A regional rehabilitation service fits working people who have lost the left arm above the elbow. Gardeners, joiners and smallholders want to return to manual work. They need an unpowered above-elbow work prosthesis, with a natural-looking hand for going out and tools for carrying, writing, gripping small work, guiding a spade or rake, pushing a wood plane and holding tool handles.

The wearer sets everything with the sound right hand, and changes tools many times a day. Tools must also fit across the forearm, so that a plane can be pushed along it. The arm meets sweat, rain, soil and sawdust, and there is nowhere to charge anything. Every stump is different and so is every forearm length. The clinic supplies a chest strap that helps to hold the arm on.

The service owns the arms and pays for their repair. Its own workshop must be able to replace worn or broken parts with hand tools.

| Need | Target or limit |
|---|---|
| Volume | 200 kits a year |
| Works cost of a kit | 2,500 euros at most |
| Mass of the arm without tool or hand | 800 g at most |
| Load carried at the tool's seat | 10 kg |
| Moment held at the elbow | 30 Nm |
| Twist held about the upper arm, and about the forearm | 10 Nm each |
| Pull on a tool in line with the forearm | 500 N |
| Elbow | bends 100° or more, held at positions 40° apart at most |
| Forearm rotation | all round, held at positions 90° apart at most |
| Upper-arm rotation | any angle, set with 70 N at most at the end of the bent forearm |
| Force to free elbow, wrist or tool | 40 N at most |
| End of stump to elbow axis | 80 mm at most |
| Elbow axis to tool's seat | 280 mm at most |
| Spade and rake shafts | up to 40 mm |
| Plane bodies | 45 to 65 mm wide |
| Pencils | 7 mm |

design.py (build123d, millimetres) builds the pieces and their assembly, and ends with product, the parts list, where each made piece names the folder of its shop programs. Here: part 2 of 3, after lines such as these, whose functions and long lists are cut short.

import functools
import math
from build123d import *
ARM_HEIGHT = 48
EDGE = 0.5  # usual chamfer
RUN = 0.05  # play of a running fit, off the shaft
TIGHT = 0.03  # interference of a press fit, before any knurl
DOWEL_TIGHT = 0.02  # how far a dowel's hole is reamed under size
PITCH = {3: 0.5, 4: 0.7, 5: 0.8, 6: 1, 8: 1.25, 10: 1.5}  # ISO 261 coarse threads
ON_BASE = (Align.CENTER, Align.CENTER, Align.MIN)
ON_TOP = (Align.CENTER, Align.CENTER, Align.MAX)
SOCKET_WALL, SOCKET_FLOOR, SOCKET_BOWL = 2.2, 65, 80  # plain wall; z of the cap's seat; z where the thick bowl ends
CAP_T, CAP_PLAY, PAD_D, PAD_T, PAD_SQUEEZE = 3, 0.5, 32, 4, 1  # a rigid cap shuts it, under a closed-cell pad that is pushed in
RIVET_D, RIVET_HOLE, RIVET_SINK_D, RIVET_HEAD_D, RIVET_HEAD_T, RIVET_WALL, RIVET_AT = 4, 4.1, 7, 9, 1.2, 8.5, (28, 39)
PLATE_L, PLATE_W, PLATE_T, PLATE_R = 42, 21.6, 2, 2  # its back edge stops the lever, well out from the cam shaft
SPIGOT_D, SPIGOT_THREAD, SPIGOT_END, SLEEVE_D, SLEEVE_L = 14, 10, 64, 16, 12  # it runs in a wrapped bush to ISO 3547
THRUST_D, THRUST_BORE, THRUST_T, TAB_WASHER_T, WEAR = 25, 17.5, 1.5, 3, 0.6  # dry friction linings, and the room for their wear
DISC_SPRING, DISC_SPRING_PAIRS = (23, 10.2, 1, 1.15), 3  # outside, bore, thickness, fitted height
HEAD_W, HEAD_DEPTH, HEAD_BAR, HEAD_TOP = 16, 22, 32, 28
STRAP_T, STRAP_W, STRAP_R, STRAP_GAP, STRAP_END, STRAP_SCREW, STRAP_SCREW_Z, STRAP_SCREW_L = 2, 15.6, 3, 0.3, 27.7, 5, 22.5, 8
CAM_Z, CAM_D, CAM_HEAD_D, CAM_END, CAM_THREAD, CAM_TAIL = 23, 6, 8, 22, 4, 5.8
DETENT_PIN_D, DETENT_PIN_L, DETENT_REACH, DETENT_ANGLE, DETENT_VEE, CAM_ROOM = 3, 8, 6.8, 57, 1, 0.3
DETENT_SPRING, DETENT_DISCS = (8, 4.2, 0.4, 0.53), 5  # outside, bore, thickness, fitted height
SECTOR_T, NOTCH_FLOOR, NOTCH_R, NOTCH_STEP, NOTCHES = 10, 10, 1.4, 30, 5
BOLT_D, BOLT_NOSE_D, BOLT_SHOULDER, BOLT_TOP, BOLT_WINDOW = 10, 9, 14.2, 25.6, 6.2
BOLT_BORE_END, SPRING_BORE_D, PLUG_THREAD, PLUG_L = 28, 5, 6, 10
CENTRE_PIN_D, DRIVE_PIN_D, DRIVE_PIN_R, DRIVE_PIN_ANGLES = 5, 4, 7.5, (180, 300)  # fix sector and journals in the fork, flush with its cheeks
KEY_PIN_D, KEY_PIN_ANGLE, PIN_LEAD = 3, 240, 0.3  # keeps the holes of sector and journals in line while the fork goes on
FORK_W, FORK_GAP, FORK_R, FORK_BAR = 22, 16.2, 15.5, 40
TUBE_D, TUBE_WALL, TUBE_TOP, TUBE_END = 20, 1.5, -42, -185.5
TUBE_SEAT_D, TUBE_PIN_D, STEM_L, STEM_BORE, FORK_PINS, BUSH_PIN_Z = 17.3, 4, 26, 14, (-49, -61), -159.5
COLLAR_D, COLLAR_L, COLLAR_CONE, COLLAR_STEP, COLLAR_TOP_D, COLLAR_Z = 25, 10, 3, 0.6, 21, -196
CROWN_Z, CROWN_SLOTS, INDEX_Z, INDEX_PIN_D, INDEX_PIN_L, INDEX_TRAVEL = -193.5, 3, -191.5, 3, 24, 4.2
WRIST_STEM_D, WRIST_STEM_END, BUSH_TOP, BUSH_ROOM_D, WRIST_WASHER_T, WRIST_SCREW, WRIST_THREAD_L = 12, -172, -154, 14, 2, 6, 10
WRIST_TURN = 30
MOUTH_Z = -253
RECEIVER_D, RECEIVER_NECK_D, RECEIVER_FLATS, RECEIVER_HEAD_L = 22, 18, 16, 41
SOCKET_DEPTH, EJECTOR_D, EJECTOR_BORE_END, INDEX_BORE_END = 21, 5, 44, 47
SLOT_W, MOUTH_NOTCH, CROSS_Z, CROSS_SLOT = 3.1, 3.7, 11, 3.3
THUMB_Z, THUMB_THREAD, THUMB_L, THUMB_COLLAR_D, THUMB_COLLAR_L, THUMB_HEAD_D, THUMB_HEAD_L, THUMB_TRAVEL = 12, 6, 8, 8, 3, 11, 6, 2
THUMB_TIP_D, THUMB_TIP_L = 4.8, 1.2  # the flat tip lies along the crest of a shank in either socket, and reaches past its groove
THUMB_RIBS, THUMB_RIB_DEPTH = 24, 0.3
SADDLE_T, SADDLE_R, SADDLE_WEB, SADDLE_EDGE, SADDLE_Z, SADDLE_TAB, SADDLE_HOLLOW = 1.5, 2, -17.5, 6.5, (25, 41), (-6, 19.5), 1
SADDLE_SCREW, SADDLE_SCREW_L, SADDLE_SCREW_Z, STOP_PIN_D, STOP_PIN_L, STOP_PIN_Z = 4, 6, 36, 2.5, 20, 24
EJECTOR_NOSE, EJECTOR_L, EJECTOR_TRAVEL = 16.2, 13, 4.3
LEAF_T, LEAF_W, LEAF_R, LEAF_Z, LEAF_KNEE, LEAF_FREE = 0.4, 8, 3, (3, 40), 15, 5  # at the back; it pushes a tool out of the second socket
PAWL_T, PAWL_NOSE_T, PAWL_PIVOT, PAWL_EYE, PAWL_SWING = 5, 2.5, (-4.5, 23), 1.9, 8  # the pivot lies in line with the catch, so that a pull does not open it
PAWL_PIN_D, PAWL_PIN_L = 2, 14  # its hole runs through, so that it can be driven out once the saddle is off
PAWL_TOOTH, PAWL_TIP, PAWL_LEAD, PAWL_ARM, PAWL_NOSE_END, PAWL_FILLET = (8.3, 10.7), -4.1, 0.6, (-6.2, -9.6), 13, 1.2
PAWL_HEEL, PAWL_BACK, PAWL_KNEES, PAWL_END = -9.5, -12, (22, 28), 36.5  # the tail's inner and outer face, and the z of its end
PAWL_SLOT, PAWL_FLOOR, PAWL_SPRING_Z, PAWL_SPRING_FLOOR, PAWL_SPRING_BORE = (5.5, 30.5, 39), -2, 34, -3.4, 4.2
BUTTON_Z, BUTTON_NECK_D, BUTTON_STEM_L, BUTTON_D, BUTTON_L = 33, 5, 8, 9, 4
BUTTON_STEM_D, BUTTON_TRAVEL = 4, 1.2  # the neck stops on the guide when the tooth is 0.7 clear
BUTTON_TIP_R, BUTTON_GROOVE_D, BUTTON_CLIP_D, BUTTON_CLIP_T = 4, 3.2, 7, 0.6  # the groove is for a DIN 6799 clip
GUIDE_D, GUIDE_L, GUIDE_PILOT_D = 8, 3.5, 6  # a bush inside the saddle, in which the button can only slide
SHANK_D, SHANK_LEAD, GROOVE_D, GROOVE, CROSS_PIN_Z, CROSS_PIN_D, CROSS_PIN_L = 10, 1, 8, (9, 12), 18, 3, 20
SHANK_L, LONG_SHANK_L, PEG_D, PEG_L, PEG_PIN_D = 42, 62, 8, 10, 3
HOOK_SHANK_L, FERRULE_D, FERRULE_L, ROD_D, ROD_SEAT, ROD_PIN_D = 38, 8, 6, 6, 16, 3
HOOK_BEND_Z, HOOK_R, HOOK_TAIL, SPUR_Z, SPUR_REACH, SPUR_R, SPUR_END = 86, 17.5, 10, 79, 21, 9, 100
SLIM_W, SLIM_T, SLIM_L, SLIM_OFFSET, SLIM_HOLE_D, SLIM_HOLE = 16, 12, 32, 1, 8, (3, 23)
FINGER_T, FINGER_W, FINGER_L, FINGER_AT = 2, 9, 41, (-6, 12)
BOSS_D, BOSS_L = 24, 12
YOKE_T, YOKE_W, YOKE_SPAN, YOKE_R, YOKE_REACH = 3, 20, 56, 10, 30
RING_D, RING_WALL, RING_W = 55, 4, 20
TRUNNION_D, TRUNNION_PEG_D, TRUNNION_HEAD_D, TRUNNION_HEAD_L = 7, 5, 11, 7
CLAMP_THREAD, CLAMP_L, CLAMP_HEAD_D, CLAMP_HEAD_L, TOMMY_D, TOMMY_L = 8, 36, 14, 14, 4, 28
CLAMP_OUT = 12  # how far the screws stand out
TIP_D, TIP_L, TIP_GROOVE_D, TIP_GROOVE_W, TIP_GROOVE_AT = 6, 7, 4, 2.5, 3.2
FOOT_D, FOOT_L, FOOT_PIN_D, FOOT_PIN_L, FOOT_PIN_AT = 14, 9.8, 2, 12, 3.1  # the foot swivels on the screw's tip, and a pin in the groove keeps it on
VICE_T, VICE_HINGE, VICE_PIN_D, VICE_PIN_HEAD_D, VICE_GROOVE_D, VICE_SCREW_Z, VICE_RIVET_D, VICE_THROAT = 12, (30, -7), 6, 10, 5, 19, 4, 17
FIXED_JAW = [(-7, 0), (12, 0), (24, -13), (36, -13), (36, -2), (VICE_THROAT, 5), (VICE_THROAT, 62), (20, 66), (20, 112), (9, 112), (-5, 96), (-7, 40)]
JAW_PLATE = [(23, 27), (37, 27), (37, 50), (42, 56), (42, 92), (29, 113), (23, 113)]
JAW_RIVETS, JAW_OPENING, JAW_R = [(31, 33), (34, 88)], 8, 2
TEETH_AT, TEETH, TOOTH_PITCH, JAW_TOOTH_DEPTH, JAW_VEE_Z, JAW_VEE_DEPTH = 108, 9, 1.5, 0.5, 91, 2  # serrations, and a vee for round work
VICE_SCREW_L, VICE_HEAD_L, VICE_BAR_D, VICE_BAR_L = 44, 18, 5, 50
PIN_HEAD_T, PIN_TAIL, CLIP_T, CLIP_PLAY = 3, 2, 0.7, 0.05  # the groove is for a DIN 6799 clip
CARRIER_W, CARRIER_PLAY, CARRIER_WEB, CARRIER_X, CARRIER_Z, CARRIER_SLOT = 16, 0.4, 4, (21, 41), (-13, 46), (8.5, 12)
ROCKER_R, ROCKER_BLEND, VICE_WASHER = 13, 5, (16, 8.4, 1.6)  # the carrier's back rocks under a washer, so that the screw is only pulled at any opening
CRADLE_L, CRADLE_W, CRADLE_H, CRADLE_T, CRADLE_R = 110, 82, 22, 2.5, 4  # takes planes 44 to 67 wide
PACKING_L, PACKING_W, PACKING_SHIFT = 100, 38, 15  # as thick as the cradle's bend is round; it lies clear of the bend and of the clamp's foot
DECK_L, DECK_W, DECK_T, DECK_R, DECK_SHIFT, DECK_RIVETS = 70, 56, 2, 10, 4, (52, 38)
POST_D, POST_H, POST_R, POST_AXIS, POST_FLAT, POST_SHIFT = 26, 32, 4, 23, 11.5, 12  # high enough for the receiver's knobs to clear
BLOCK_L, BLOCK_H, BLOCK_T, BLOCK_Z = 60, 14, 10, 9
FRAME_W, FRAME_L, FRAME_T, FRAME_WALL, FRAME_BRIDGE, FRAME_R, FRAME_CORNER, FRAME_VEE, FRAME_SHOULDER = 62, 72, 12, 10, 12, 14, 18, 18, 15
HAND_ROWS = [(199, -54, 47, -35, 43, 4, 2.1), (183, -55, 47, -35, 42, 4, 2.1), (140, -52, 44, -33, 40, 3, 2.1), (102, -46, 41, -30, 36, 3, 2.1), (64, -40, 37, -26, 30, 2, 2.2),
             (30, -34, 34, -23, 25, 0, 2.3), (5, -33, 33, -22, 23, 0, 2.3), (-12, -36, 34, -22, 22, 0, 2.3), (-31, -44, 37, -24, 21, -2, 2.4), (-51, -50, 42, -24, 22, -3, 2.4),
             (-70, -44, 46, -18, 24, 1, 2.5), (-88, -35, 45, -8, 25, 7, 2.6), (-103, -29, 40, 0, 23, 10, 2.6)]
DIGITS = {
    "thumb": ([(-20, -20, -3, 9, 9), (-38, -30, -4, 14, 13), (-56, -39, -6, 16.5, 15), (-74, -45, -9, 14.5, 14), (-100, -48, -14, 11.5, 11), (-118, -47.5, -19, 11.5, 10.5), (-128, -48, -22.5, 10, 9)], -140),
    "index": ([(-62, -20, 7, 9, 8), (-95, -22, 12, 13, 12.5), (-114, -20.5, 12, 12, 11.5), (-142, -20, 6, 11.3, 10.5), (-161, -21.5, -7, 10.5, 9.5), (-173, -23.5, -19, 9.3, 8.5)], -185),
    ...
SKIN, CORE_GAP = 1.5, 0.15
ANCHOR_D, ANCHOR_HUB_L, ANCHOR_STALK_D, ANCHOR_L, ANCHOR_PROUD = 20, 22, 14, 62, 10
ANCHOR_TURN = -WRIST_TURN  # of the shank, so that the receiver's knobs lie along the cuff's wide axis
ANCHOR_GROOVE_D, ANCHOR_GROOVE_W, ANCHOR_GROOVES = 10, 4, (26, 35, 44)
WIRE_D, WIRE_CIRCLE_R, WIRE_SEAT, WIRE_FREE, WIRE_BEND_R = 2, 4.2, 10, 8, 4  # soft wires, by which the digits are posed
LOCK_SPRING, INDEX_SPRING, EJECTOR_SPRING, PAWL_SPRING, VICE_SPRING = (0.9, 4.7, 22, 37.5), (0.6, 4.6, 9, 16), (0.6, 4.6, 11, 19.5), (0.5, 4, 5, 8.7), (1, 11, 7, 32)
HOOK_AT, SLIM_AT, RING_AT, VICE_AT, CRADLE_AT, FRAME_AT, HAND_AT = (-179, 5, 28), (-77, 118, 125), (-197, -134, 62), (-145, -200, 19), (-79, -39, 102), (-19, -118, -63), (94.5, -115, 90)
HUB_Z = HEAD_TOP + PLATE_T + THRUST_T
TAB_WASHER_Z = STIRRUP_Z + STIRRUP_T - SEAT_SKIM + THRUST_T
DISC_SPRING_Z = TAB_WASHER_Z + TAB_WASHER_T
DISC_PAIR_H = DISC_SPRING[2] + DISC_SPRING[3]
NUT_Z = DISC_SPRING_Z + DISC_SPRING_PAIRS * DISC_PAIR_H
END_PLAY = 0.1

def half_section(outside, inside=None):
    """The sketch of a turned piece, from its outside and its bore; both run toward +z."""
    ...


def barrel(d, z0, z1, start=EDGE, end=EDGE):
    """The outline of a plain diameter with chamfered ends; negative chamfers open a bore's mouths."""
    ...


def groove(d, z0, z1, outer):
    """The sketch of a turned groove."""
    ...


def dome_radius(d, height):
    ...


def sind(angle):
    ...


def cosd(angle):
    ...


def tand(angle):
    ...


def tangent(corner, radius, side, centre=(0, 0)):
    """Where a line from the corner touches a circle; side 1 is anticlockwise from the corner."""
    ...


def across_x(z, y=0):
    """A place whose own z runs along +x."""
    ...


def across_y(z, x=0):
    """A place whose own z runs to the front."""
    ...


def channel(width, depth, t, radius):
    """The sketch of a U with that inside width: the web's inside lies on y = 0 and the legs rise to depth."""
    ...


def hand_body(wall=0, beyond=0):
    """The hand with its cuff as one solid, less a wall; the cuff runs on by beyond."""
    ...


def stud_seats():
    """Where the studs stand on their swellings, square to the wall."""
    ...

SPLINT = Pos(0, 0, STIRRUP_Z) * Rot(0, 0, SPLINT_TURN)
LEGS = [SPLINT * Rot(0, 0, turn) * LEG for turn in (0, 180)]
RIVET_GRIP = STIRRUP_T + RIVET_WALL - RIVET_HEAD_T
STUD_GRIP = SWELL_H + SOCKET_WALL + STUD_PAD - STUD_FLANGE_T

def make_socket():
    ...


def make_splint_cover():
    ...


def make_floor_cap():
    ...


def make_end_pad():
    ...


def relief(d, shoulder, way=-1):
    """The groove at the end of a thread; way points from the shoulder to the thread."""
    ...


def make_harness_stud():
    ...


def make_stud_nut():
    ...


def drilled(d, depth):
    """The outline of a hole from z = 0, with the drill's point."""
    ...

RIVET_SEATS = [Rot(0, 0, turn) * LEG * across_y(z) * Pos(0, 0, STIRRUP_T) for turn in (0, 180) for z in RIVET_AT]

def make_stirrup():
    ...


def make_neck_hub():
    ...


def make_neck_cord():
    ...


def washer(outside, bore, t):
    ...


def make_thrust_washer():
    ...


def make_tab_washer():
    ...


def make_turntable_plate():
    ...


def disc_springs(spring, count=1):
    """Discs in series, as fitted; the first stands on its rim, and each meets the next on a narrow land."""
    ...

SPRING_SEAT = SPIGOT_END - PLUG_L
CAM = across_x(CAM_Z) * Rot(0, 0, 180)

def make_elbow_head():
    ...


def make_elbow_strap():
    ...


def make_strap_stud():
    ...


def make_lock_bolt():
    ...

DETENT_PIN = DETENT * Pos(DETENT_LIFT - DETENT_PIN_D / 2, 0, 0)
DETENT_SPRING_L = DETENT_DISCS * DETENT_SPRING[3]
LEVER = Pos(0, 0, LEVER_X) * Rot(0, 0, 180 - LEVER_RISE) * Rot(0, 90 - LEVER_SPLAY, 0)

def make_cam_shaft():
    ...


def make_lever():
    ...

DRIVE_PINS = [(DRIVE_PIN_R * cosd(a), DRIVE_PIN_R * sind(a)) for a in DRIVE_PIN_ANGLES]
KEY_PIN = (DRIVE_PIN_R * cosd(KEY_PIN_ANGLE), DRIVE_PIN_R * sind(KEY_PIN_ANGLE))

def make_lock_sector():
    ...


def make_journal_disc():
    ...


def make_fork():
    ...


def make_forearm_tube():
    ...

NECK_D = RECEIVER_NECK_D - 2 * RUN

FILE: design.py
BUSH_OUTLINE = [*barrel(NECK_D, CROWN_Z, TUBE_END, 0.3, 0), *barrel(TUBE_SEAT_D - RUN, TUBE_END, BUSH_TOP, 0, EDGE)]
BUSH_BORE = [(WRIST_STEM_D, CROWN_Z), (WRIST_STEM_D, WRIST_STEM_END - END_PLAY), (BUSH_ROOM_D, WRIST_STEM_END - END_PLAY), (BUSH_ROOM_D, BUSH_TOP)]
CROWN_FLOOR, CROWN_SLOT_W = INDEX_Z + INDEX_PIN_D / 2, INDEX_PIN_D + RUN
CROWN_ANGLES = [WRIST_TURN + k * 180 / CROWN_SLOTS for k in range(CROWN_SLOTS)]


def make_wrist_bush():
    with BuildPart() as bush:
        revolve(half_section(BUSH_OUTLINE, BUSH_BORE), Axis.Z)
        with Locations(*[Pos(0, 0, CROWN_FLOOR) * Rot(0, 0, a) for a in CROWN_ANGLES]):
            Box(TUBE_D, CROWN_SLOT_W, COLLAR_L, align=ON_TOP, mode=Mode.SUBTRACT)
        with Locations(across_x(BUSH_PIN_Z)):
            Hole(TUBE_PIN_D / 2)
    return bush.part


COLLAR_OUTLINE = [*barrel(COLLAR_D, 0, COLLAR_L - COLLAR_CONE, EDGE, 0), (COLLAR_D - 2 * COLLAR_STEP, COLLAR_L - COLLAR_CONE), (COLLAR_TOP_D, COLLAR_L)]
COLLAR_BORE = barrel(RECEIVER_NECK_D, 0, COLLAR_L, -0.3, 0)


def make_wrist_collar():
    with BuildPart() as collar:
        revolve(half_section(COLLAR_OUTLINE, COLLAR_BORE), Axis.Z)
        with Locations(across_x(INDEX_Z - COLLAR_Z)):
            Hole((INDEX_PIN_D - DOWEL_TIGHT) / 2)
    return collar.part


WRIST_WASHER_D, WRIST_WASHER_BORE = BUSH_ROOM_D - 0.2, WRIST_SCREW + 0.4


def make_wrist_washer():
    return washer(WRIST_WASHER_D, WRIST_WASHER_BORE, WRIST_WASHER_T)


# ---------------------------------------------------------------- receiver
NECK_END, RECEIVER_L = CROWN_Z - END_PLAY - MOUTH_Z, WRIST_STEM_END - MOUTH_Z
INDEX_BORE_D = WRIST_SCREW - PITCH[WRIST_SCREW]
INDEX_SLOT = (INDEX_Z - MOUTH_Z - INDEX_TRAVEL + RUN, INDEX_Z - MOUTH_Z + END_PLAY)
RECEIVER_OUTLINE = [*barrel(RECEIVER_D, 0, RECEIVER_HEAD_L), *barrel(NECK_D, RECEIVER_HEAD_L, NECK_END, 0, 0.3), *barrel(WRIST_STEM_D - RUN, NECK_END, RECEIVER_L, 0, EDGE)]
RECEIVER_BORE = [*barrel(SHANK_D, 0, SOCKET_DEPTH, -EDGE, 0), (EJECTOR_D, SOCKET_DEPTH), (EJECTOR_D, EJECTOR_BORE_END), (0, EJECTOR_BORE_END)]
INDEX_BORE = [(INDEX_BORE_D, INDEX_BORE_END), (INDEX_BORE_D, RECEIVER_L - WRIST_THREAD_L), (WRIST_SCREW, RECEIVER_L - WRIST_THREAD_L), (WRIST_SCREW, RECEIVER_L)]
MOUTH_ANGLES = (WRIST_TURN, 90 + WRIST_TURN)  # so that a tool can stand square to the elbow
PAWL_SLOT_W, PAWL_SLOT_R = PAWL_T + 0.2, 2.1
PAWL_LEDGE = PAWL_PIVOT[0] + (PAWL_HEEL - PAWL_PIVOT[0]) * cosd(PAWL_SWING) + (PAWL_END - PAWL_PIVOT[1]) * sind(PAWL_SWING)  # the tail meets it when the pawl has swung right out
PAWL_POCKETS = [(PAWL_FLOOR, PAWL_SLOT[0], PAWL_SLOT[1]), (PAWL_LEDGE, PAWL_PIVOT[1], PAWL_SLOT[2])]  # x of the floor, and z of the ends
PAWL_PIN_SEAT = across_y(PAWL_PIVOT[1], PAWL_PIVOT[0])


def make_receiver():
    with BuildPart() as body:
        revolve(half_section(RECEIVER_OUTLINE), Axis.Z)
        Box(RECEIVER_D + 1, RECEIVER_FLATS, RECEIVER_L, align=ON_BASE, mode=Mode.INTERSECT)
        revolve(half_section(RECEIVER_BORE), Axis.Z, mode=Mode.SUBTRACT)
        revolve(half_section(INDEX_BORE), Axis.Z, mode=Mode.SUBTRACT)
        with BuildSketch(*[Plane.YZ.rotated((0, 0, a)) for a in MOUTH_ANGLES]):  # notches for the tool's cross pin, as round at the floor as it is
            RectangleRounded(SLOT_W, 2 * MOUTH_NOTCH, CROSS_PIN_D / 2)
        extrude(amount=RECEIVER_D, both=True, mode=Mode.SUBTRACT)
        with Locations(across_y(CROSS_Z)):  # the second socket, with its own slot
            Hole(SHANK_D / 2)
        with BuildSketch(Plane.YZ):
            with Locations((-RECEIVER_FLATS / 2, CROSS_Z)):
                RectangleRounded(2 * CROSS_SLOT, SLOT_W, CROSS_PIN_D / 2)
        extrude(amount=RECEIVER_D, both=True, mode=Mode.SUBTRACT)
        for floor, low, high in PAWL_POCKETS:
            with BuildSketch(Plane.YZ.offset(floor)):
                with Locations((0, (low + high) / 2)):
                    RectangleRounded(PAWL_SLOT_W, high - low, PAWL_SLOT_R)
            extrude(amount=-RECEIVER_D, mode=Mode.SUBTRACT)
        with Locations(across_x(PAWL_SPRING_Z) * Pos(0, 0, PAWL_SPRING_FLOOR)):
            Cylinder(PAWL_SPRING_BORE / 2, RECEIVER_D, align=ON_TOP, mode=Mode.SUBTRACT)
        with Locations(across_x(THUMB_Z)):
            Cylinder(THUMB_THREAD / 2, RECEIVER_D, align=ON_BASE, mode=Mode.SUBTRACT)
        with Locations(across_y(SADDLE_SCREW_Z)):
            Hole(SADDLE_SCREW / 2)
        with Locations(across_y(STOP_PIN_Z)):
            Hole((STOP_PIN_D - DOWEL_TIGHT) / 2)
        with Locations(PAWL_PIN_SEAT):
            Hole((PAWL_PIN_D - DOWEL_TIGHT) / 2)
        with BuildSketch(Plane.YZ):
            SlotCenterPoint((0, sum(INDEX_SLOT) / 2), (0, INDEX_SLOT[1]), SLOT_W)
        extrude(amount=RECEIVER_D, both=True, mode=Mode.SUBTRACT)
    return body.part


SADDLE_GAP = RECEIVER_FLATS
SADDLE_HOLES = [(SADDLE_SCREW + 0.2, SADDLE_SCREW_Z), (STOP_PIN_D + 0.1, STOP_PIN_Z)]


def saddle_leg():
    with BuildSketch(mode=Mode.PRIVATE) as leg:
        bend = SADDLE_WEB + SADDLE_R
        Polygon((bend, SADDLE_Z[0]), (SADDLE_TAB[0], SADDLE_Z[0]), SADDLE_TAB, (SADDLE_EDGE, SADDLE_TAB[1]), (SADDLE_EDGE, SADDLE_Z[1]), (bend, SADDLE_Z[1]), align=None)
        radius = dome_radius(SADDLE_EDGE - SADDLE_TAB[0], SADDLE_HOLLOW)
        with Locations(((SADDLE_TAB[0] + SADDLE_EDGE) / 2, SADDLE_TAB[1] + SADDLE_HOLLOW - radius)):  # the tab's edge is hollowed toward the second socket
            Circle(radius, mode=Mode.SUBTRACT)
        fillet(leg.vertices().filter_by(lambda v: v.X > bend + 1), 0.8)
    return leg.sketch


def make_saddle():
    with BuildPart() as saddle:
        with BuildSketch(Plane.XY.offset(SADDLE_Z[0])):
            with Locations(Pos(SADDLE_WEB, 0) * Rot(0, 0, -90)):
                add(channel(SADDLE_GAP, SADDLE_R, SADDLE_T, SADDLE_R))
        extrude(amount=SADDLE_Z[1] - SADDLE_Z[0])
        with BuildSketch(Plane.XZ.offset(SADDLE_GAP / 2), Plane.XZ.offset(-SADDLE_GAP / 2 - SADDLE_T)):
            add(saddle_leg())
        extrude(amount=SADDLE_T)
        with Locations(across_x(BUTTON_Z)):
            Hole(GUIDE_PILOT_D / 2)
        for d, z in SADDLE_HOLES:
            with Locations(across_y(z)):
                Hole(d / 2)
    return saddle.part


LEAF_SEAT = SADDLE_GAP / 2 + SADDLE_T
LEAF_DIP = math.degrees(math.atan2(SADDLE_T, LEAF_KNEE - LEAF_Z[0]))  # its tip lies on the receiver's flat
LEAF_HOLES = [(d + 0.1, z) for d, z in SADDLE_HOLES]


def leaf_plan():
    with BuildSketch(mode=Mode.PRIVATE) as plan:
        with Locations((0, sum(LEAF_Z) / 2)):
            SlotOverall(LEAF_Z[1] - LEAF_Z[0], LEAF_W, rotation=90)
        for d, z in LEAF_HOLES:
            with Locations((0, z)):
                Circle(d / 2, mode=Mode.SUBTRACT)
    return plan.sketch


def make_ejector_leaf():
    middle = LEAF_SEAT + LEAF_T / 2
    with BuildPart() as leaf:
        with BuildSketch(Plane.YZ):
            with BuildLine():
                FilletPolyline((middle, LEAF_Z[1] + 1), (middle, LEAF_KNEE), (middle - LEAF_KNEE * tand(LEAF_DIP), 0), radius=LEAF_R + LEAF_T / 2)
            trace(line_width=LEAF_T)
        extrude(amount=LEAF_W, both=True)
        extrude(Plane.XZ * leaf_plan(), amount=RECEIVER_D, both=True, mode=Mode.INTERSECT)
    return leaf.part


def pawl_outline():
    (front, catch), (inner, outer) = PAWL_TOOTH, PAWL_ARM
    hollows = [(inner, catch), (inner, PAWL_PIVOT[1] - 2 * PAWL_EYE), (PAWL_HEEL, PAWL_KNEES[1]), (outer, PAWL_KNEES[0])]
    eye = [tangent(hollows[1], PAWL_EYE, 1, PAWL_PIVOT), (PAWL_PIVOT[0] + PAWL_EYE, PAWL_PIVOT[1]), tangent(hollows[2], PAWL_EYE, -1, PAWL_PIVOT)]
    with BuildSketch(mode=Mode.PRIVATE) as outline:
        with BuildLine():
            ThreePointArc(*eye)
            Polyline(eye[2], hollows[2], (PAWL_HEEL, PAWL_END), (PAWL_BACK, PAWL_END), (PAWL_BACK, PAWL_KNEES[1] - 1), hollows[3], (outer, front + 1), (outer + 1, front),
                     (PAWL_TIP - PAWL_LEAD, front), (PAWL_TIP, front + PAWL_LEAD), (PAWL_TIP, catch), hollows[0], hollows[1], eye[0])
        make_face()
        fillet([outline.vertices().sort_by_distance(p)[0] for p in hollows], PAWL_FILLET)
    return outline.sketch


def make_pawl():
    with BuildPart() as pawl:
        extrude(Plane.XZ * pawl_outline(), amount=PAWL_T / 2, both=True)
        with Locations((0, -PAWL_NOSE_T, PAWL_NOSE_END)):  # the nose lies at the back, where the groove of a shank in the second socket is
            Box(RECEIVER_D, PAWL_T, PAWL_NOSE_END, align=ON_TOP, mode=Mode.SUBTRACT)
        chamfer(pawl.edges().sort_by_distance((PAWL_TIP, PAWL_T / 2 - PAWL_NOSE_T, sum(PAWL_TOOTH) / 2))[0], PAWL_LEAD)  # lead-in for a shank in the second socket
        with Locations(PAWL_PIN_SEAT):
            Hole(PAWL_PIN_D / 2 + RUN)
    return pawl.part


# Button and guide: z runs outward from the inside of the saddle's web
BUTTON = Pos(SADDLE_WEB, 0, BUTTON_Z) * Rot(0, -90, 0)
BUTTON_TIP, BUTTON_SHANK_D = SADDLE_WEB - PAWL_BACK, BUTTON_STEM_D - RUN
BUTTON_GROOVE = (-GUIDE_L - BUTTON_CLIP_T - CLIP_PLAY, -GUIDE_L)
BUTTON_STOP = SADDLE_T + BUTTON_TRAVEL
BUTTON_OUTLINE = [(0, BUTTON_TIP), (BUTTON_SHANK_D, BUTTON_TIP + BUTTON_TIP_R - math.sqrt(BUTTON_TIP_R**2 - BUTTON_SHANK_D**2 / 4), BUTTON_TIP_R), (BUTTON_SHANK_D, BUTTON_STOP), (BUTTON_NECK_D, BUTTON_STOP),
                  (BUTTON_NECK_D, BUTTON_STEM_L), (BUTTON_D, BUTTON_STEM_L), (BUTTON_D, BUTTON_STEM_L + 1.5), (0, BUTTON_STEM_L + BUTTON_L, dome_radius(BUTTON_D, BUTTON_L - 1.5))]


def make_release_button():
    with BuildPart() as button:
        revolve(half_section(BUTTON_OUTLINE), Axis.Z)
        revolve(groove(BUTTON_GROOVE_D, *BUTTON_GROOVE, BUTTON_STEM_D), Axis.Z, mode=Mode.SUBTRACT)
    return button.part


GUIDE_OUTLINE = [*barrel(GUIDE_D, -GUIDE_L, 0, 0.3, 0), *barrel(GUIDE_PILOT_D - 2 * RUN, 0, SADDLE_T, 0, 0.2)]


def make_button_guide():
    with BuildPart() as guide:
        revolve(half_section(GUIDE_OUTLINE), Axis.Z)
        Hole(BUTTON_STEM_D / 2)
    return guide.part


THUMB_START = THUMB_TIP_L - THUMB_L
THUMB_OUTLINE = [(THUMB_TIP_D, -THUMB_L), *barrel(THUMB_THREAD, THUMB_START, 0, (THUMB_THREAD - THUMB_TIP_D) / 2, 0), (THUMB_COLLAR_D, 0), (THUMB_COLLAR_D, THUMB_COLLAR_L), *barrel(THUMB_HEAD_D, THUMB_COLLAR_L, THUMB_COLLAR_L + THUMB_HEAD_L, 1, 1)]


def make_thumb_screw():
    with BuildPart() as screw:
        revolve(half_section(THUMB_OUTLINE), Axis.Z)
        with Locations((0, 0, THUMB_COLLAR_L)), PolarLocations(THUMB_HEAD_D / 2, THUMB_RIBS):  # a straight knurl
            Box(THUMB_RIB_DEPTH * math.sqrt(2), THUMB_RIB_DEPTH * math.sqrt(2), THUMB_HEAD_L, rotation=(0, 0, 45), align=ON_BASE, mode=Mode.SUBTRACT)
        revolve(relief(THUMB_THREAD, 0), Axis.Z, mode=Mode.SUBTRACT)
    return screw.part


EJECTOR_OUTLINE = barrel(EJECTOR_D - RUN, 0, EJECTOR_L, EDGE, 0.2)
EJECTOR_SLOT_W = STOP_PIN_D + 2 * RUN
EJECTOR_SLOT = (STOP_PIN_Z - EJECTOR_NOSE - EJECTOR_TRAVEL + RUN, STOP_PIN_Z - EJECTOR_NOSE - RUN)


def make_ejector():
    with BuildPart() as ejector:
        revolve(half_section(EJECTOR_OUTLINE), Axis.Z)
        with BuildSketch(Plane.XZ):
            SlotCenterPoint((0, sum(EJECTOR_SLOT) / 2), (0, EJECTOR_SLOT[1]), EJECTOR_SLOT_W)
        extrude(amount=EJECTOR_D, both=True, mode=Mode.SUBTRACT)
    return ejector.part


LOCK_SPRING_L = SPRING_SEAT - BOLT_TOP
INDEX_SPRING_L = INDEX_Z - INDEX_PIN_D / 2 - MOUTH_Z - INDEX_BORE_END
EJECTOR_SPRING_L = EJECTOR_BORE_END - EJECTOR_NOSE - EJECTOR_L
PAWL_SPRING_L = PAWL_SPRING_FLOOR - PAWL_HEEL
VICE_SPRING_L = CARRIER_X[1] - CARRIER_WEB - VICE_THROAT


def coil(spring, length):
    wire, outside = spring[:2]
    return washer(outside, outside - 2 * wire, length)


def make_lock_spring():
    return coil(LOCK_SPRING, LOCK_SPRING_L)


def make_index_spring():
    return coil(INDEX_SPRING, INDEX_SPRING_L)


def make_ejector_spring():
    return coil(EJECTOR_SPRING, EJECTOR_SPRING_L)


def make_pawl_spring():
    return coil(PAWL_SPRING, PAWL_SPRING_L)


def make_vice_spring():
    return coil(VICE_SPRING, VICE_SPRING_L)


# ---------------------------------------------------------------- tools
def shank_outline(length, peg_d, peg_l):
    return [*barrel(SHANK_D - RUN, 0, length, SHANK_LEAD, 0), *barrel(peg_d, length, length + peg_l, 0, EDGE)]


def shank(length, peg_d, peg_l):
    with BuildPart() as body:
        revolve(half_section(shank_outline(length, peg_d, peg_l)), Axis.Z)
        revolve(groove(GROOVE_D, *GROOVE, SHANK_D), Axis.Z, mode=Mode.SUBTRACT)
        with Locations(across_x(CROSS_PIN_Z)):
            Hole((CROSS_PIN_D - DOWEL_TIGHT) / 2)
    return body.part


def pegged_shank(length):
    with BuildPart() as body:
        add(shank(length, PEG_D - RUN, PEG_L))
        with Locations(across_y(length + PEG_L / 2)):
            Hole(PEG_PIN_D / 2)
    return body.part


def make_tool_shank():
    return pegged_shank(SHANK_L)


def make_long_shank():
    return pegged_shank(LONG_SHANK_L)


PEG_HOLE = PEG_L + EDGE


def peg_seat(pin_l):
    """The blind hole for a shank's peg, with the hole for its pin."""
    with BuildPart(mode=Mode.PRIVATE) as seat:
        revolve(half_section(drilled(PEG_D, PEG_HOLE)), Axis.Z)
        with Locations(across_y(PEG_L / 2)):
            Cylinder(PEG_PIN_D / 2, pin_l)
    return seat.part


ROD_START = HOOK_SHANK_L + FERRULE_L - ROD_SEAT
ROD_PIN_Z = ROD_START + 5


def make_hook_shank():
    with BuildPart() as body:
        add(shank(HOOK_SHANK_L, FERRULE_D, FERRULE_L))
        with Locations((0, 0, ROD_START)):
            Cylinder(ROD_D / 2 + RUN, ROD_SEAT, align=ON_BASE, mode=Mode.SUBTRACT)
        with Locations(across_y(ROD_PIN_Z)):
            Hole(ROD_PIN_D / 2)
    return body.part

def make_hook():
    with BuildPart() as hook:
        with BuildLine(Plane.XZ):
            Line((0, ROD_START), (0, HOOK_BEND_Z))
            JernArc((0, HOOK_BEND_Z), (0, 1), HOOK_R, -180)
            Line((2 * HOOK_R, HOOK_BEND_Z), (2 * HOOK_R, HOOK_BEND_Z - HOOK_TAIL))
        with BuildSketch(Plane.XY.offset(ROD_START)):
            Circle(ROD_D / 2)
        sweep()
        chamfer(hook.faces().filter_by(GeomType.PLANE).edges(), EDGE)
        with Locations(across_y(ROD_PIN_Z)):
            Hole(ROD_PIN_D / 2)
    return hook.part


def make_hook_spur():
    with BuildPart() as spur:
        with BuildLine(Plane.XZ):
            FilletPolyline((-ROD_D / 2, SPUR_Z), (-SPUR_REACH, SPUR_Z), (-SPUR_REACH, SPUR_END), radius=SPUR_R)
        with BuildSketch(Plane(across_x(SPUR_Z)).offset(-ROD_D / 2)):
            Circle(ROD_D / 2)
        sweep()
        chamfer(spur.faces().filter_by(GeomType.PLANE).edges(), EDGE)
    return spur.part


def make_slim_head():
    with BuildPart() as head:
        with Locations((SLIM_OFFSET, 0, 0)):
            Box(SLIM_W, SLIM_T, SLIM_L, align=ON_BASE)
        add(peg_seat(SLIM_W), mode=Mode.SUBTRACT)
        with Locations(across_y(SLIM_HOLE[1], SLIM_HOLE[0])):
            Hole(SLIM_HOLE_D / 2)
        with Locations((*SLIM_HOLE[:1], 0, SLIM_HOLE[1])):
            Cylinder(THUMB_THREAD / 2, SLIM_L, align=ON_BASE, mode=Mode.SUBTRACT)
    return head.part


def make_slim_finger():
    with BuildPart() as finger:
        with BuildSketch():
            RectangleRounded(FINGER_W, FINGER_L, 2, align=(Align.CENTER, Align.MIN))
        extrude(amount=FINGER_T)
    return finger.part


BOSS_OUTLINE = barrel(BOSS_D, 0, BOSS_L, 2, EDGE)


def make_yoke_boss():
    with BuildPart() as boss:
        revolve(half_section(BOSS_OUTLINE), Axis.Z)
        Hole(PEG_D / 2)
        with Locations(across_y(PEG_L / 2)):
            Hole(PEG_PIN_D / 2)
    return boss.part


def yoke_leg():
    with BuildSketch(mode=Mode.PRIVATE) as leg:
        Rectangle(YOKE_W, YOKE_REACH - YOKE_R, align=(Align.CENTER, Align.MIN))
        with Locations((0, YOKE_REACH - YOKE_R)):
            Circle(YOKE_W / 2)
            Circle(TRUNNION_D / 2 + 0.15, mode=Mode.SUBTRACT)
    return leg.sketch


def make_yoke():
    with BuildPart() as yoke:
        extrude(Plane.XZ * channel(YOKE_SPAN, YOKE_R, YOKE_T, YOKE_R), amount=YOKE_W / 2, both=True)
        with BuildSketch(*[Plane((x, 0, YOKE_R), (0, 1, 0), (1, 0, 0)) for x in (YOKE_SPAN / 2, -YOKE_SPAN / 2 - YOKE_T)]):
            add(yoke_leg())
        extrude(amount=YOKE_T)
    return yoke.part


def make_ring():
    with BuildPart() as ring:
        with BuildSketch():
            Circle(RING_D / 2)
            Circle(RING_D / 2 - RING_WALL, mode=Mode.SUBTRACT)
        extrude(amount=RING_W / 2, both=True)
        with Locations(across_x(0)):
            Hole(TRUNNION_PEG_D / 2)
    return ring.part


TRUNNION_L = (YOKE_SPAN - RING_D) / 2 + YOKE_T + 0.3
TRUNNION_OUTLINE = [*barrel(TRUNNION_PEG_D + TIGHT, -RING_WALL, 0, 0.3, 0), (TRUNNION_D, 0), (TRUNNION_D, TRUNNION_L), (TRUNNION_HEAD_D, TRUNNION_L),
                    (TRUNNION_HEAD_D, TRUNNION_L + TRUNNION_HEAD_L - 3), (TRUNNION_HEAD_D - 6, TRUNNION_L + TRUNNION_HEAD_L, 3)]


def make_trunnion():
    with BuildPart() as trunnion:  # the peg is knurled
        revolve(half_section(TRUNNION_OUTLINE), Axis.Z)
    return trunnion.part


TIP_END = -CLAMP_L - TIP_L
TIP_GROOVE = (TIP_END + TIP_GROOVE_AT - TIP_GROOVE_W / 2, TIP_END + TIP_GROOVE_AT + TIP_GROOVE_W / 2)
CLAMP_OUTLINE = [*barrel(TIP_D - 2 * RUN, TIP_END, -CLAMP_L, EDGE, 0), *barrel(CLAMP_THREAD, -CLAMP_L, 0, 0.8, 0), *barrel(CLAMP_HEAD_D, 0, CLAMP_HEAD_L, EDGE, 1)]
VICE_SCREW_OUTLINE = [*barrel(CLAMP_THREAD, -VICE_SCREW_L, 0, 1, 0), *barrel(CLAMP_HEAD_D, 0, VICE_HEAD_L, EDGE, 1)]
TOMMY_Z, VICE_BAR_Z = CLAMP_HEAD_L - 5, VICE_HEAD_L - 6


def make_clamp_screw():
    with BuildPart() as screw:
        revolve(half_section(CLAMP_OUTLINE), Axis.Z)
        revolve(groove(TIP_GROOVE_D, *TIP_GROOVE, TIP_D), Axis.Z, mode=Mode.SUBTRACT)
        revolve(relief(CLAMP_THREAD, 0), Axis.Z, mode=Mode.SUBTRACT)  # lets the screw run in up to its head
        with Locations(across_x(TOMMY_Z)):
            Hole((TOMMY_D - DOWEL_TIGHT) / 2)
    return screw.part


def make_vice_screw():
    with BuildPart() as screw:
        revolve(half_section(VICE_SCREW_OUTLINE), Axis.Z)
        with Locations(across_x(VICE_BAR_Z)):
            Hole((VICE_BAR_D - DOWEL_TIGHT) / 2)
    return screw.part


# The foot's z is counted from the screw's tip, which bears on the floor of its hole
FOOT_TOP = TIP_L - 0.2
FOOT_OUTLINE = barrel(FOOT_D, FOOT_TOP - FOOT_L, FOOT_TOP)
FOOT_PIN = across_y(TIP_GROOVE_AT, FOOT_PIN_AT)


def make_clamp_foot():
    with BuildPart() as foot:
        revolve(half_section(FOOT_OUTLINE), Axis.Z)
        Cylinder(TIP_D / 2, FOOT_TOP, align=ON_BASE, mode=Mode.SUBTRACT)
        with Locations(FOOT_PIN):
            Hole(FOOT_PIN_D / 2)
    return foot.part


def plate_outline(corners, radius):
    with BuildSketch(mode=Mode.PRIVATE) as outline:
        Polygon(*corners, align=None)
        fillet(outline.vertices(), radius)
    return outline.sketch


JAW_GROOVES = [*[(TEETH_AT - k * TOOTH_PITCH, JAW_TOOTH_DEPTH) for k in range(TEETH)], (JAW_VEE_Z, JAW_VEE_DEPTH)]  # z, depth
FIXED_FACE, MOVING_FACE = FIXED_JAW[8][0], JAW_PLATE[0][0]


def serrated(corners, face):
    """A jaw's outline, with its grooves in the face at that x."""
    with BuildSketch(mode=Mode.PRIVATE) as jaw:
        add(plate_outline(corners, JAW_R))
        for z, depth in JAW_GROOVES:
            with Locations((face, z)):
                RegularPolygon(depth, 4, mode=Mode.SUBTRACT)
    return jaw.sketch


def make_fixed_jaw():
    with BuildPart() as jaw:
        extrude(Plane.XZ * serrated(FIXED_JAW, FIXED_FACE), amount=VICE_T / 2, both=True)
        add(peg_seat(VICE_T + 1), mode=Mode.SUBTRACT)
        with Locations(across_y(VICE_HINGE[1], VICE_HINGE[0])):
            Hole(VICE_PIN_D / 2)
        with Locations(across_x(VICE_SCREW_Z)):
            Hole(CLAMP_THREAD / 2)
    return jaw.part


def make_jaw_plate():
    with BuildPart() as plate:
        extrude(serrated(JAW_PLATE, MOVING_FACE), amount=VICE_T / 2, dir=(0, 0, 1))
        with Locations(*JAW_RIVETS):
            Hole(VICE_RIVET_D / 2 + RUN)
    return plate.part


CARRIER_GAP = VICE_T + CARRIER_PLAY
CARRIER_SLOT_Z = VICE_SCREW_Z + 0.9  # halfway along the screw's wander
CARRIER_FLOOR, ROCKER_TOP = CARRIER_X[1] - CARRIER_WEB, VICE_HINGE[0] + ROCKER_R


def carrier_outline():
    """The carrier from the side. Its rocker is centred on the screw's axis, straight over the hinge, so that it stays on that axis as the jaw opens."""
    with BuildSketch(mode=Mode.PRIVATE) as side:
        with Locations((VICE_HINGE[0], VICE_SCREW_Z)):
            Circle(ROCKER_R)
            Rectangle(ROCKER_R, 2 * ROCKER_R, align=(Align.MAX, Align.CENTER), mode=Mode.SUBTRACT)
        with Locations((CARRIER_X[0], CARRIER_Z[0])):
            Rectangle(CARRIER_X[1] - CARRIER_X[0], CARRIER_Z[1] - CARRIER_Z[0], align=Align.MIN)
        fillet(side.vertices().filter_by(lambda v: 1 < abs(v.Y - VICE_SCREW_Z) < ROCKER_R), ROCKER_BLEND)
    return side.sketch


def make_jaw_carrier():
    with BuildPart() as carrier:
        extrude(Plane.XZ * carrier_outline(), amount=CARRIER_W / 2, both=True)
        with Locations((CARRIER_FLOOR, 0, CARRIER_Z[0])):
            Box(CARRIER_FLOOR, CARRIER_GAP, CARRIER_Z[1] - CARRIER_Z[0], align=(Align.MAX, Align.CENTER, Align.MIN), mode=Mode.SUBTRACT)
        with BuildSketch(Plane.YZ.offset(CARRIER_FLOOR)):
            with Locations((0, CARRIER_SLOT_Z)):
                SlotOverall(CARRIER_SLOT[1], CARRIER_SLOT[0], rotation=90)
        extrude(amount=ROCKER_R, mode=Mode.SUBTRACT)
        with Locations(across_y(VICE_HINGE[1], VICE_HINGE[0])):
            Hole(VICE_PIN_D / 2)
        with Locations(across_y(JAW_RIVETS[0][1], JAW_RIVETS[0][0])):
            Hole(VICE_RIVET_D / 2 + RUN)
    return carrier.part


VICE_PIN_GRIP = CARRIER_W + END_PLAY
VICE_PIN_OUTLINE = [*barrel(VICE_PIN_HEAD_D, -PIN_HEAD_T, 0, EDGE, 0), *barrel(VICE_PIN_D - RUN, 0, VICE_PIN_GRIP + PIN_TAIL, 0, 0.4)]


def make_vice_pin():
    with BuildPart() as pin:
        revolve(half_section(VICE_PIN_OUTLINE), Axis.Z)
        revolve(groove(VICE_GROOVE_D, VICE_PIN_GRIP, VICE_PIN_GRIP + CLIP_T + CLIP_PLAY, VICE_PIN_D), Axis.Z, mode=Mode.SUBTRACT)
    return pin.part


# The plane holder's pieces stand with z up, and y along the shank
DECK_HOLES = [(i * DECK_RIVETS[0] / 2, k * DECK_RIVETS[1] / 2) for i in (-1, 1) for k in (-1, 1)]
DECK_RIVET_D = VICE_RIVET_D


def make_cradle():
    with BuildPart() as cradle:
        with BuildSketch(Plane.YZ):
            with Locations(Pos(0, -CRADLE_T) * Rot(0, 0, 180)):
                add(channel(CRADLE_W - 2 * CRADLE_T, CRADLE_H - CRADLE_T, CRADLE_T, CRADLE_R))
        extrude(amount=CRADLE_L / 2, both=True)
        with Locations(*[Pos(x, y + DECK_SHIFT, -CRADLE_T) * Rot(180, 0, 0) for x, y in DECK_HOLES]):  # the rivets are flush, well below the packing plate's face on which the plane lies
            CounterSinkHole(DECK_RIVET_D / 2 + RUN, RIVET_SINK_D / 2, CRADLE_T, 90)
        with Locations(across_y(BLOCK_Z - CRADLE_H)):
            Cylinder(CLAMP_THREAD / 2 + EDGE, CRADLE_W, align=ON_BASE, mode=Mode.SUBTRACT)
    return cradle.part


def make_packing_plate():
    with BuildPart() as packing:
        with BuildSketch():
            Rectangle(PACKING_L, PACKING_W)
            with Locations(*[(x, y + DECK_SHIFT - PACKING_SHIFT) for x, y in DECK_HOLES if y > 0]):  # the rivets beneath it are set through these
                Circle(RIVET_SINK_D / 2 + EDGE, mode=Mode.SUBTRACT)
        extrude(amount=CRADLE_R)
    return packing.part


def make_deck_plate():
    with BuildPart() as deck:
        with BuildSketch():
            RectangleRounded(DECK_L, DECK_W, DECK_R)
            with Locations(*DECK_HOLES):
                Circle(DECK_RIVET_D / 2 + RUN, mode=Mode.SUBTRACT)
        extrude(amount=DECK_T)
    return deck.part


POST_OUTLINE = [(POST_D, 0), (POST_D, POST_H - POST_R), (POST_D - 2 * POST_R, POST_H, POST_R)]
POST_SEAT = Pos(0, -POST_FLAT, POST_AXIS) * Rot(-90, 0, 0) * Rot(0, 0, 90)  # the cross pin stands upright, so that the second socket lays the plane along the forearm


def make_post():
    with BuildPart() as post:
        revolve(half_section(POST_OUTLINE), Axis.Z)
        split(bisect_by=Plane.XZ.offset(POST_FLAT), keep=Keep.BOTTOM)
        with Locations(POST_SEAT):
            add(peg_seat(2 * POST_H), mode=Mode.SUBTRACT)
    return post.part


def make_screw_block():
    with BuildPart() as block:
        Box(BLOCK_L, BLOCK_H, BLOCK_T, align=ON_BASE)
        Hole(CLAMP_THREAD / 2)
    return block.part


FRAME_SLANT = FRAME_CORNER - FRAME_W / 2 + FRAME_SHOULDER * math.sqrt(2)  # x + z along the inside of the shank's shoulder
FRAME_SEAT = Pos((FRAME_CORNER - FRAME_W) / 2, 0, FRAME_CORNER / 2) * Rot(0, 45, 0)


def frame_outline():
    side, inner, vee = FRAME_W / 2, FRAME_W / 2 - FRAME_WALL, FRAME_L - FRAME_WALL - FRAME_VEE
    with BuildSketch(mode=Mode.PRIVATE) as outline:
        Polygon((FRAME_CORNER - side, 0), (side, 0), (side, FRAME_L), (-side, FRAME_L), (-side, FRAME_CORNER), align=None)
        fillet(outline.vertices().filter_by(lambda v: v.X > 0 or v.Y > FRAME_CORNER + 1), FRAME_R)
        add(plate_outline([(FRAME_SLANT - FRAME_BRIDGE, FRAME_BRIDGE), (inner, FRAME_BRIDGE), (inner, vee), (0, vee + FRAME_VEE), (-inner, vee), (-inner, FRAME_SLANT + inner)], 6), mode=Mode.SUBTRACT)
    return outline.sketch


def make_clamp_frame():
    with BuildPart() as frame:
        extrude(Plane.XZ * frame_outline(), amount=FRAME_T / 2, both=True)
        Cylinder(CLAMP_THREAD / 2, FRAME_BRIDGE + 2, align=ON_BASE, mode=Mode.SUBTRACT)
        with Locations(FRAME_SEAT):
            add(peg_seat(FRAME_T + 1), mode=Mode.SUBTRACT)
    return frame.part


ANCHOR_OUTLINE = [*barrel(ANCHOR_D, 0, ANCHOR_HUB_L, EDGE, 0), *barrel(ANCHOR_STALK_D, ANCHOR_HUB_L, ANCHOR_L, 0, EDGE)]
ANCHOR = Pos(0, 0, ANCHOR_PROUD) * Rot(0, 180, 0)
ANCHOR_SEAT = Rot(0, 0, ANCHOR_TURN)


def anchor_blank():
    with BuildPart(mode=Mode.PRIVATE) as blank:
        revolve(half_section(ANCHOR_OUTLINE), Axis.Z)
        for z in ANCHOR_GROOVES:
            revolve(groove(ANCHOR_GROOVE_D, z, z + ANCHOR_GROOVE_W, ANCHOR_STALK_D), Axis.Z, mode=Mode.SUBTRACT)
    return blank.part


WIRE_HOLES = {name: (WIRE_CIRCLE_R * sind(72 * k), -WIRE_CIRCLE_R * cosd(72 * k)) for k, name in enumerate(DIGITS, -2)}


def wire_path(name):
    """The corners of a digit's wire, from the anchor to the last joint."""
    stations, end = DIGITS[name][0], ANCHOR_PROUD - ANCHOR_L
    joints = [stations[k] for k in ((3, 6) if name == "thumb" else (1, 3, 5))]
    return [(*WIRE_HOLES[name], end + WIRE_SEAT), (*WIRE_HOLES[name], end - WIRE_FREE), *[(x, -height, z) for z, x, height, *_ in joints]]


def digit_wire(name):
    corners = wire_path(name)
    with BuildPart() as wire:
        with BuildLine():
            FilletPolyline(*corners, radius=WIRE_BEND_R)
        with BuildSketch(Plane(corners[0])):
            Circle(WIRE_D / 2)
        sweep()
    return wire.part


def make_thumb_wire():
    return digit_wire("thumb")


def make_index_wire():
    return digit_wire("index")


def make_middle_wire():
    return digit_wire("middle")


def make_ring_wire():
    return digit_wire("ring")


def make_little_wire():
    return digit_wire("little")


def make_hand_anchor():
    with BuildPart() as anchor:
        add(anchor_blank())
        with Locations(ANCHOR_SEAT):
            add(peg_seat(ANCHOR_D + 1), mode=Mode.SUBTRACT)
        with Locations(*[Pos(x, y, ANCHOR_L) for x, y in WIRE_HOLES.values()]):
            Hole(WIRE_D / 2 + RUN, WIRE_SEAT)
    return anchor.part


def hand_skeleton():
    return (ANCHOR * anchor_blank()).fuse(*[digit_wire(name) for name in DIGITS])


def hand_filling():
    with BuildPart(mode=Mode.PRIVATE) as filling:
        add(hand_body(SKIN + CORE_GAP))
        split(bisect_by=Plane.XY, keep=Keep.BOTTOM)
    return filling.part


def make_hand_core():
    with BuildPart() as core:
        add(hand_filling())
        add(hand_skeleton(), mode=Mode.SUBTRACT)
    return core.part


# ---------------------------------------------------------------- standard parts
def hex_socket(key, top, depth):
    with BuildPart(mode=Mode.PRIVATE) as socket:
        with BuildSketch(Plane.XY.offset(top)):
            RegularPolygon(key / 2, 6, major_radius=False)
        extrude(amount=-depth)
    return socket.part


def socket_screw(d, length, head, key):
    """head: its outline from the bearing face up."""
    with BuildPart() as screw:
        revolve(half_section([*barrel(d, -length, head[0][1], 0.12 * d, 0), *head]), Axis.Z)
        add(hex_socket(key, head[-1][1], 0.45 * d), mode=Mode.SUBTRACT)
    return screw.part


def button_screw(d, length, key):
    return socket_screw(d, length, [(1.9 * d, 0), (1.9 * d, 0.08 * d), (0.76 * d, 0.55 * d, d)], key)


def slotted_screw(d, length):
    head, high = 1.75 * d, 0.7 * d
    with BuildPart() as screw:
        revolve(half_section([*barrel(d, -length, 0, 0.12 * d, 0), (head, 0), (0, high, dome_radius(head, high))]), Axis.Z)
        with Locations((0, 0, high)):
            Box(head, 0.25 * d, 0.45 * d, align=ON_TOP, mode=Mode.SUBTRACT)
    return screw.part


def set_screw(d, length, key):
    with BuildPart() as screw:
        revolve(half_section(barrel(d, -length, 0, 0.12 * d, 0)), Axis.Z)
        add(hex_socket(key, 0, 0.6 * d), mode=Mode.SUBTRACT)
    return screw.part


def nut(d, flats, height, crown=0):
    with BuildPart() as body:
        with BuildSketch():
            RegularPolygon(flats / 2, 6, major_radius=False)
        extrude(amount=height)
        revolve(half_section([(flats, 0), (1.2 * flats, 0.08 * flats), (1.2 * flats, height - 0.08 * flats), (flats, height)]), Axis.Z, mode=Mode.INTERSECT)
        if crown:
            revolve(half_section(barrel(flats - 1, height, height + crown, 0, 1)), Axis.Z)
        Hole(d / 2)
    return body.part


def dowel(d, length):
    with BuildPart() as pin:
        revolve(half_section(barrel(d, 0, length, d / 10, d / 10)), Axis.Z)
    return pin.part


def spring_pin(d, length):
    with BuildPart() as pin:
        revolve(half_section(barrel(d, -length / 2, length / 2, d / 10, d / 10)), Axis.Z)
        Hole(0.3 * d)
        Box(0.12 * d, d, length, align=(Align.CENTER, Align.MAX, Align.CENTER), mode=Mode.SUBTRACT)
    return pin.part


def rivet(d, grip):
    head, high = 1.75 * d, 0.6 * d
    with BuildPart() as body:
        revolve(half_section([(0, -grip - high), (head, -grip, dome_radius(head, high)), (d, -grip), (d, 0), (head, 0), (0, high, dome_radius(head, high))]), Axis.Z)
    return body.part


def sunk_rivet(d, grip, head):
    """As set: its tail is peened flush into a countersink at z = 0. head: its outline, up to the bearing face."""
    with BuildPart() as body:
        revolve(half_section([*[(p[0], p[1] - grip, *p[2:]) for p in head], (d, -grip), (d, (d - RIVET_SINK_D) / 2), (RIVET_SINK_D, 0)]), Axis.Z)
    return body.part


def wrapped_bush(d, outside, length):
    with BuildPart() as bush:
        revolve(half_section(barrel(outside, 0, length, 0.3, 0.3), barrel(d, 0, length, -0.2, -0.2)), Axis.Z)
        Box(outside, 0.2, length, align=(Align.MIN, Align.CENTER, Align.MIN), mode=Mode.SUBTRACT)
    return bush.part


def e_clip(d, outside, t):
    with BuildPart() as clip:
        with BuildSketch():
            Circle(outside / 2)
            Circle(d / 2, mode=Mode.SUBTRACT)
            Rectangle(outside, 0.87 * d, align=(Align.MIN, Align.CENTER), mode=Mode.SUBTRACT)
        extrude(amount=t)
    return clip.part


def lying(at, height):
    x, y, heading = at
    return Pos(x, y, height) * Rot(0, 0, heading - 90) * Rot(-90, 0, 0)


def point(place, *p):
    return list((place * Pos(*p)).position)


def way(place, *p):
    return [round(v, 9) for v in (place * Pos(*p)).position - place.position]


def along(z):
    return Pos(0, 0, z)


if __name__ == "__main__":
    arm = lying((0, 0, 90), ARM_HEIGHT)
    elbow = arm * across_x(0) * Rot(0, 0, 180)
    cam = arm * CAM
    cam_back = cam * Rot(180, 0, 0) * along(HEAD_W / 2)
    strap_back = arm * Rot(0, 0, 180) * across_y(STRAP_SCREW_Z) * along(HEAD_DEPTH / 2 + STRAP_T)
    wrist = arm * Rot(0, 0, WRIST_TURN)
    mouth = wrist * along(MOUTH_Z)
    hook, slim, ring, vice = lying(HOOK_AT, SHANK_D / 2), lying(SLIM_AT, SLIM_T / 2 + FINGER_T), lying(RING_AT, BOSS_D / 2), lying(VICE_AT, CARRIER_W / 2 + 0.6 * VICE_RIVET_D)
    plane, frame, hand = lying(CRADLE_AT, CRADLE_H + DECK_T + POST_AXIS) * Rot(0, 0, 90), lying(FRAME_AT, CLAMP_HEAD_D / 2), lying(HAND_AT, -HAND_ROWS[0][3])
    post = plane * POST_SEAT.inverse()
    cradle = post * Pos(0, -POST_SHIFT, -DECK_T)
    block = cradle * across_y(BLOCK_Z - CRADLE_H) * along(CRADLE_W / 2)
    ring_centre = ring * along(BOSS_L + YOKE_T + YOKE_REACH)
    vice_hinge = vice * across_y(VICE_HINGE[1], VICE_HINGE[0])
    hand_seat = hand * ANCHOR * ANCHOR_SEAT
    short_seats, long_seats = [ring, frame * FRAME_SEAT, hand_seat], [slim, vice, plane]
    shanks = [*[seat * along(-SHANK_L) for seat in short_seats], *[seat * along(-LONG_SHANK_L) for seat in long_seats], hook]
    thumb_screws = [mouth * across_x(THUMB_Z) * along(RECEIVER_D / 2 + THUMB_TRAVEL), slim * Pos(SLIM_HOLE[0], 0, SLIM_L + THUMB_TRAVEL)]
    vice_screw = vice * across_x(VICE_SCREW_Z) * along(ROCKER_TOP + VICE_WASHER[2])
    clamp_screws = [block * along(BLOCK_T + CLAMP_OUT), frame * Rot(180, 0, 0) * along(CLAMP_OUT)]
    feet = [place * along(TIP_END) for place in clamp_screws]
    studs = [arm * seat for seat in stud_seats()]
    button = mouth * BUTTON
    disc_places = [arm * along(DISC_SPRING_Z + (k + k % 2) * DISC_PAIR_H) * Rot(180 * k, 0, 0) * along(z) for k in range(DISC_SPRING_PAIRS) for z in (0, DISC_SPRING[2])[::(-1) ** k]]
    turned_over = Rot(0, 0, 2 * KEY_PIN_ANGLE) * Rot(180, 0, 0)

    splint_cover, thrust_washer, journal_disc, tool_shank, long_shank = make_splint_cover(), make_thrust_washer(), make_journal_disc(), make_tool_shank(), make_long_shank()
    thumb_screw, trunnion, clamp_screw, clamp_foot, jaw_plate = make_thumb_screw(), make_trunnion(), make_clamp_screw(), make_clamp_foot(), make_jaw_plate()
    harness_stud, stud_nut, saddle_screw = make_harness_stud(), make_stud_nut(), slotted_screw(SADDLE_SCREW, SADDLE_SCREW_L)
    splint_rivet = sunk_rivet(RIVET_D, RIVET_GRIP, barrel(RIVET_HEAD_D, -RIVET_HEAD_T, 0, 0.3, 0))
    deck_rivet = sunk_rivet(DECK_RIVET_D, DECK_T + CRADLE_T, [(0, -0.6 * DECK_RIVET_D), (RIVET_SINK_D, 0, dome_radius(RIVET_SINK_D, 0.6 * DECK_RIVET_D))])
    drive_pin, tube_pin, peg_pin, short_peg_pin = spring_pin(DRIVE_PIN_D, FORK_W), spring_pin(TUBE_PIN_D, TUBE_D), spring_pin(PEG_PIN_D, 20), spring_pin(PEG_PIN_D, 12)
    cross_pin, tommy_bar, foot_pin, disc_spring = dowel(CROSS_PIN_D, CROSS_PIN_L), dowel(TOMMY_D, TOMMY_L), spring_pin(FOOT_PIN_D, FOOT_PIN_L), disc_springs(DISC_SPRING)

    assembly = Compound(children=[
        arm * make_socket(),  # Socket-1
        *[arm * leg * splint_cover for leg in LEGS],  # Splint cover
        arm * along(SOCKET_FLOOR) * make_floor_cap(),  # Floor cap-1
        arm * along(SOCKET_FLOOR + CAP_T) * make_end_pad(),  # End pad-1
        *[place * harness_stud for place in studs],  # Harness stud
        *[place * along(-STUD_GRIP) * stud_nut for place in studs],  # Stud nut
        arm * SPLINT * make_stirrup(),  # Stirrup-1
        *[arm * SPLINT * seat * splint_rivet for seat in RIVET_SEATS],  # Splint rivet
        arm * along(HUB_Z) * make_neck_hub(),  # Neck hub-1
        arm * along(HUB_Z) * wrapped_bush(SPIGOT_D, SLEEVE_D, SLEEVE_L),  # Spigot bush-1
        arm * along(HUB_Z) * make_neck_cord(),  # Neck cord-1
        *[arm * along(z) * thrust_washer for z in (HEAD_TOP + PLATE_T, TAB_WASHER_Z - THRUST_T)],  # Thrust washer
        arm * along(TAB_WASHER_Z) * make_tab_washer(),  # Tab washer-1
        *[place * disc_spring for place in disc_places],  # Disc spring
        arm * along(NUT_Z) * nut(SPIGOT_THREAD, 16, 7, 2),  # Friction nut-1
        arm * along(HEAD_TOP) * make_turntable_plate(),  # Turntable plate-1
        arm * make_elbow_head(),  # Elbow head-1
        arm * make_elbow_strap(),  # Elbow strap-1
        arm * across_y(STRAP_SCREW_Z) * along(HEAD_DEPTH / 2) * make_strap_stud(),  # Strap stud-1
        arm * across_y(STRAP_SCREW_Z) * along(HEAD_DEPTH / 2 + STRAP_T) * nut(STRAP_SCREW, 8, 2.5),  # Strap nut-1
        strap_back * washer(10, 5.3, 1),  # Strap washer-1
        strap_back * along(1) * button_screw(STRAP_SCREW, STRAP_SCREW_L, 3),  # Strap screw-1
        arm * make_lock_bolt(),  # Lock bolt-1
        arm * along(BOLT_TOP) * make_lock_spring(),  # Lock spring-1
        arm * along(SPIGOT_END) * set_screw(PLUG_THREAD, PLUG_L, 3),  # Spring plug-1
        cam * make_cam_shaft(),  # Cam shaft-1
        cam * LEVER * make_lever(),  # Lever-1
        cam * DETENT_PIN * along(DETENT_REACH - DETENT_PIN_L) * dowel(DETENT_PIN_D, DETENT_PIN_L),  # Detent pin-1
        cam_back * disc_springs(DETENT_SPRING, DETENT_DISCS),  # Detent spring-1
        cam_back * along(DETENT_SPRING_L) * nut(CAM_THREAD, 7, 2),  # Cam nut-1
        elbow * along(-SECTOR_T / 2) * make_lock_sector(),  # Lock sector-1
        *[elbow * side * along(SECTOR_T / 2) * journal_disc for side in (turned_over, Location())],  # Journal disc
        elbow * Pos(*KEY_PIN) * spring_pin(KEY_PIN_D, HEAD_W),  # Key pin-1
        *[elbow * Pos(x, y) * drive_pin for x, y in DRIVE_PINS],  # Drive pin
        elbow * spring_pin(CENTRE_PIN_D + TIGHT, FORK_W),  # Centre pin-1
        arm * make_fork(),  # Fork-1
        arm * make_forearm_tube(),  # Forearm tube-1
        *[arm * across_x(z) * tube_pin for z in (*FORK_PINS, BUSH_PIN_Z)],  # Tube pin
        arm * make_wrist_bush(),  # Wrist bush-1
        wrist * along(COLLAR_Z) * make_wrist_collar(),  # Wrist collar-1
        wrist * across_x(INDEX_Z) * along(-INDEX_PIN_L / 2) * dowel(INDEX_PIN_D, INDEX_PIN_L),  # Index pin-1
        mouth * along(INDEX_BORE_END) * make_index_spring(),  # Index spring-1
        wrist * along(WRIST_STEM_END) * make_wrist_washer(),  # Wrist washer-1
        wrist * along(WRIST_STEM_END + WRIST_WASHER_T) * socket_screw(WRIST_SCREW, 10, barrel(10, 0, 6, 0, EDGE), 5),  # Wrist screw-1

        mouth * make_receiver(),  # Receiver-1
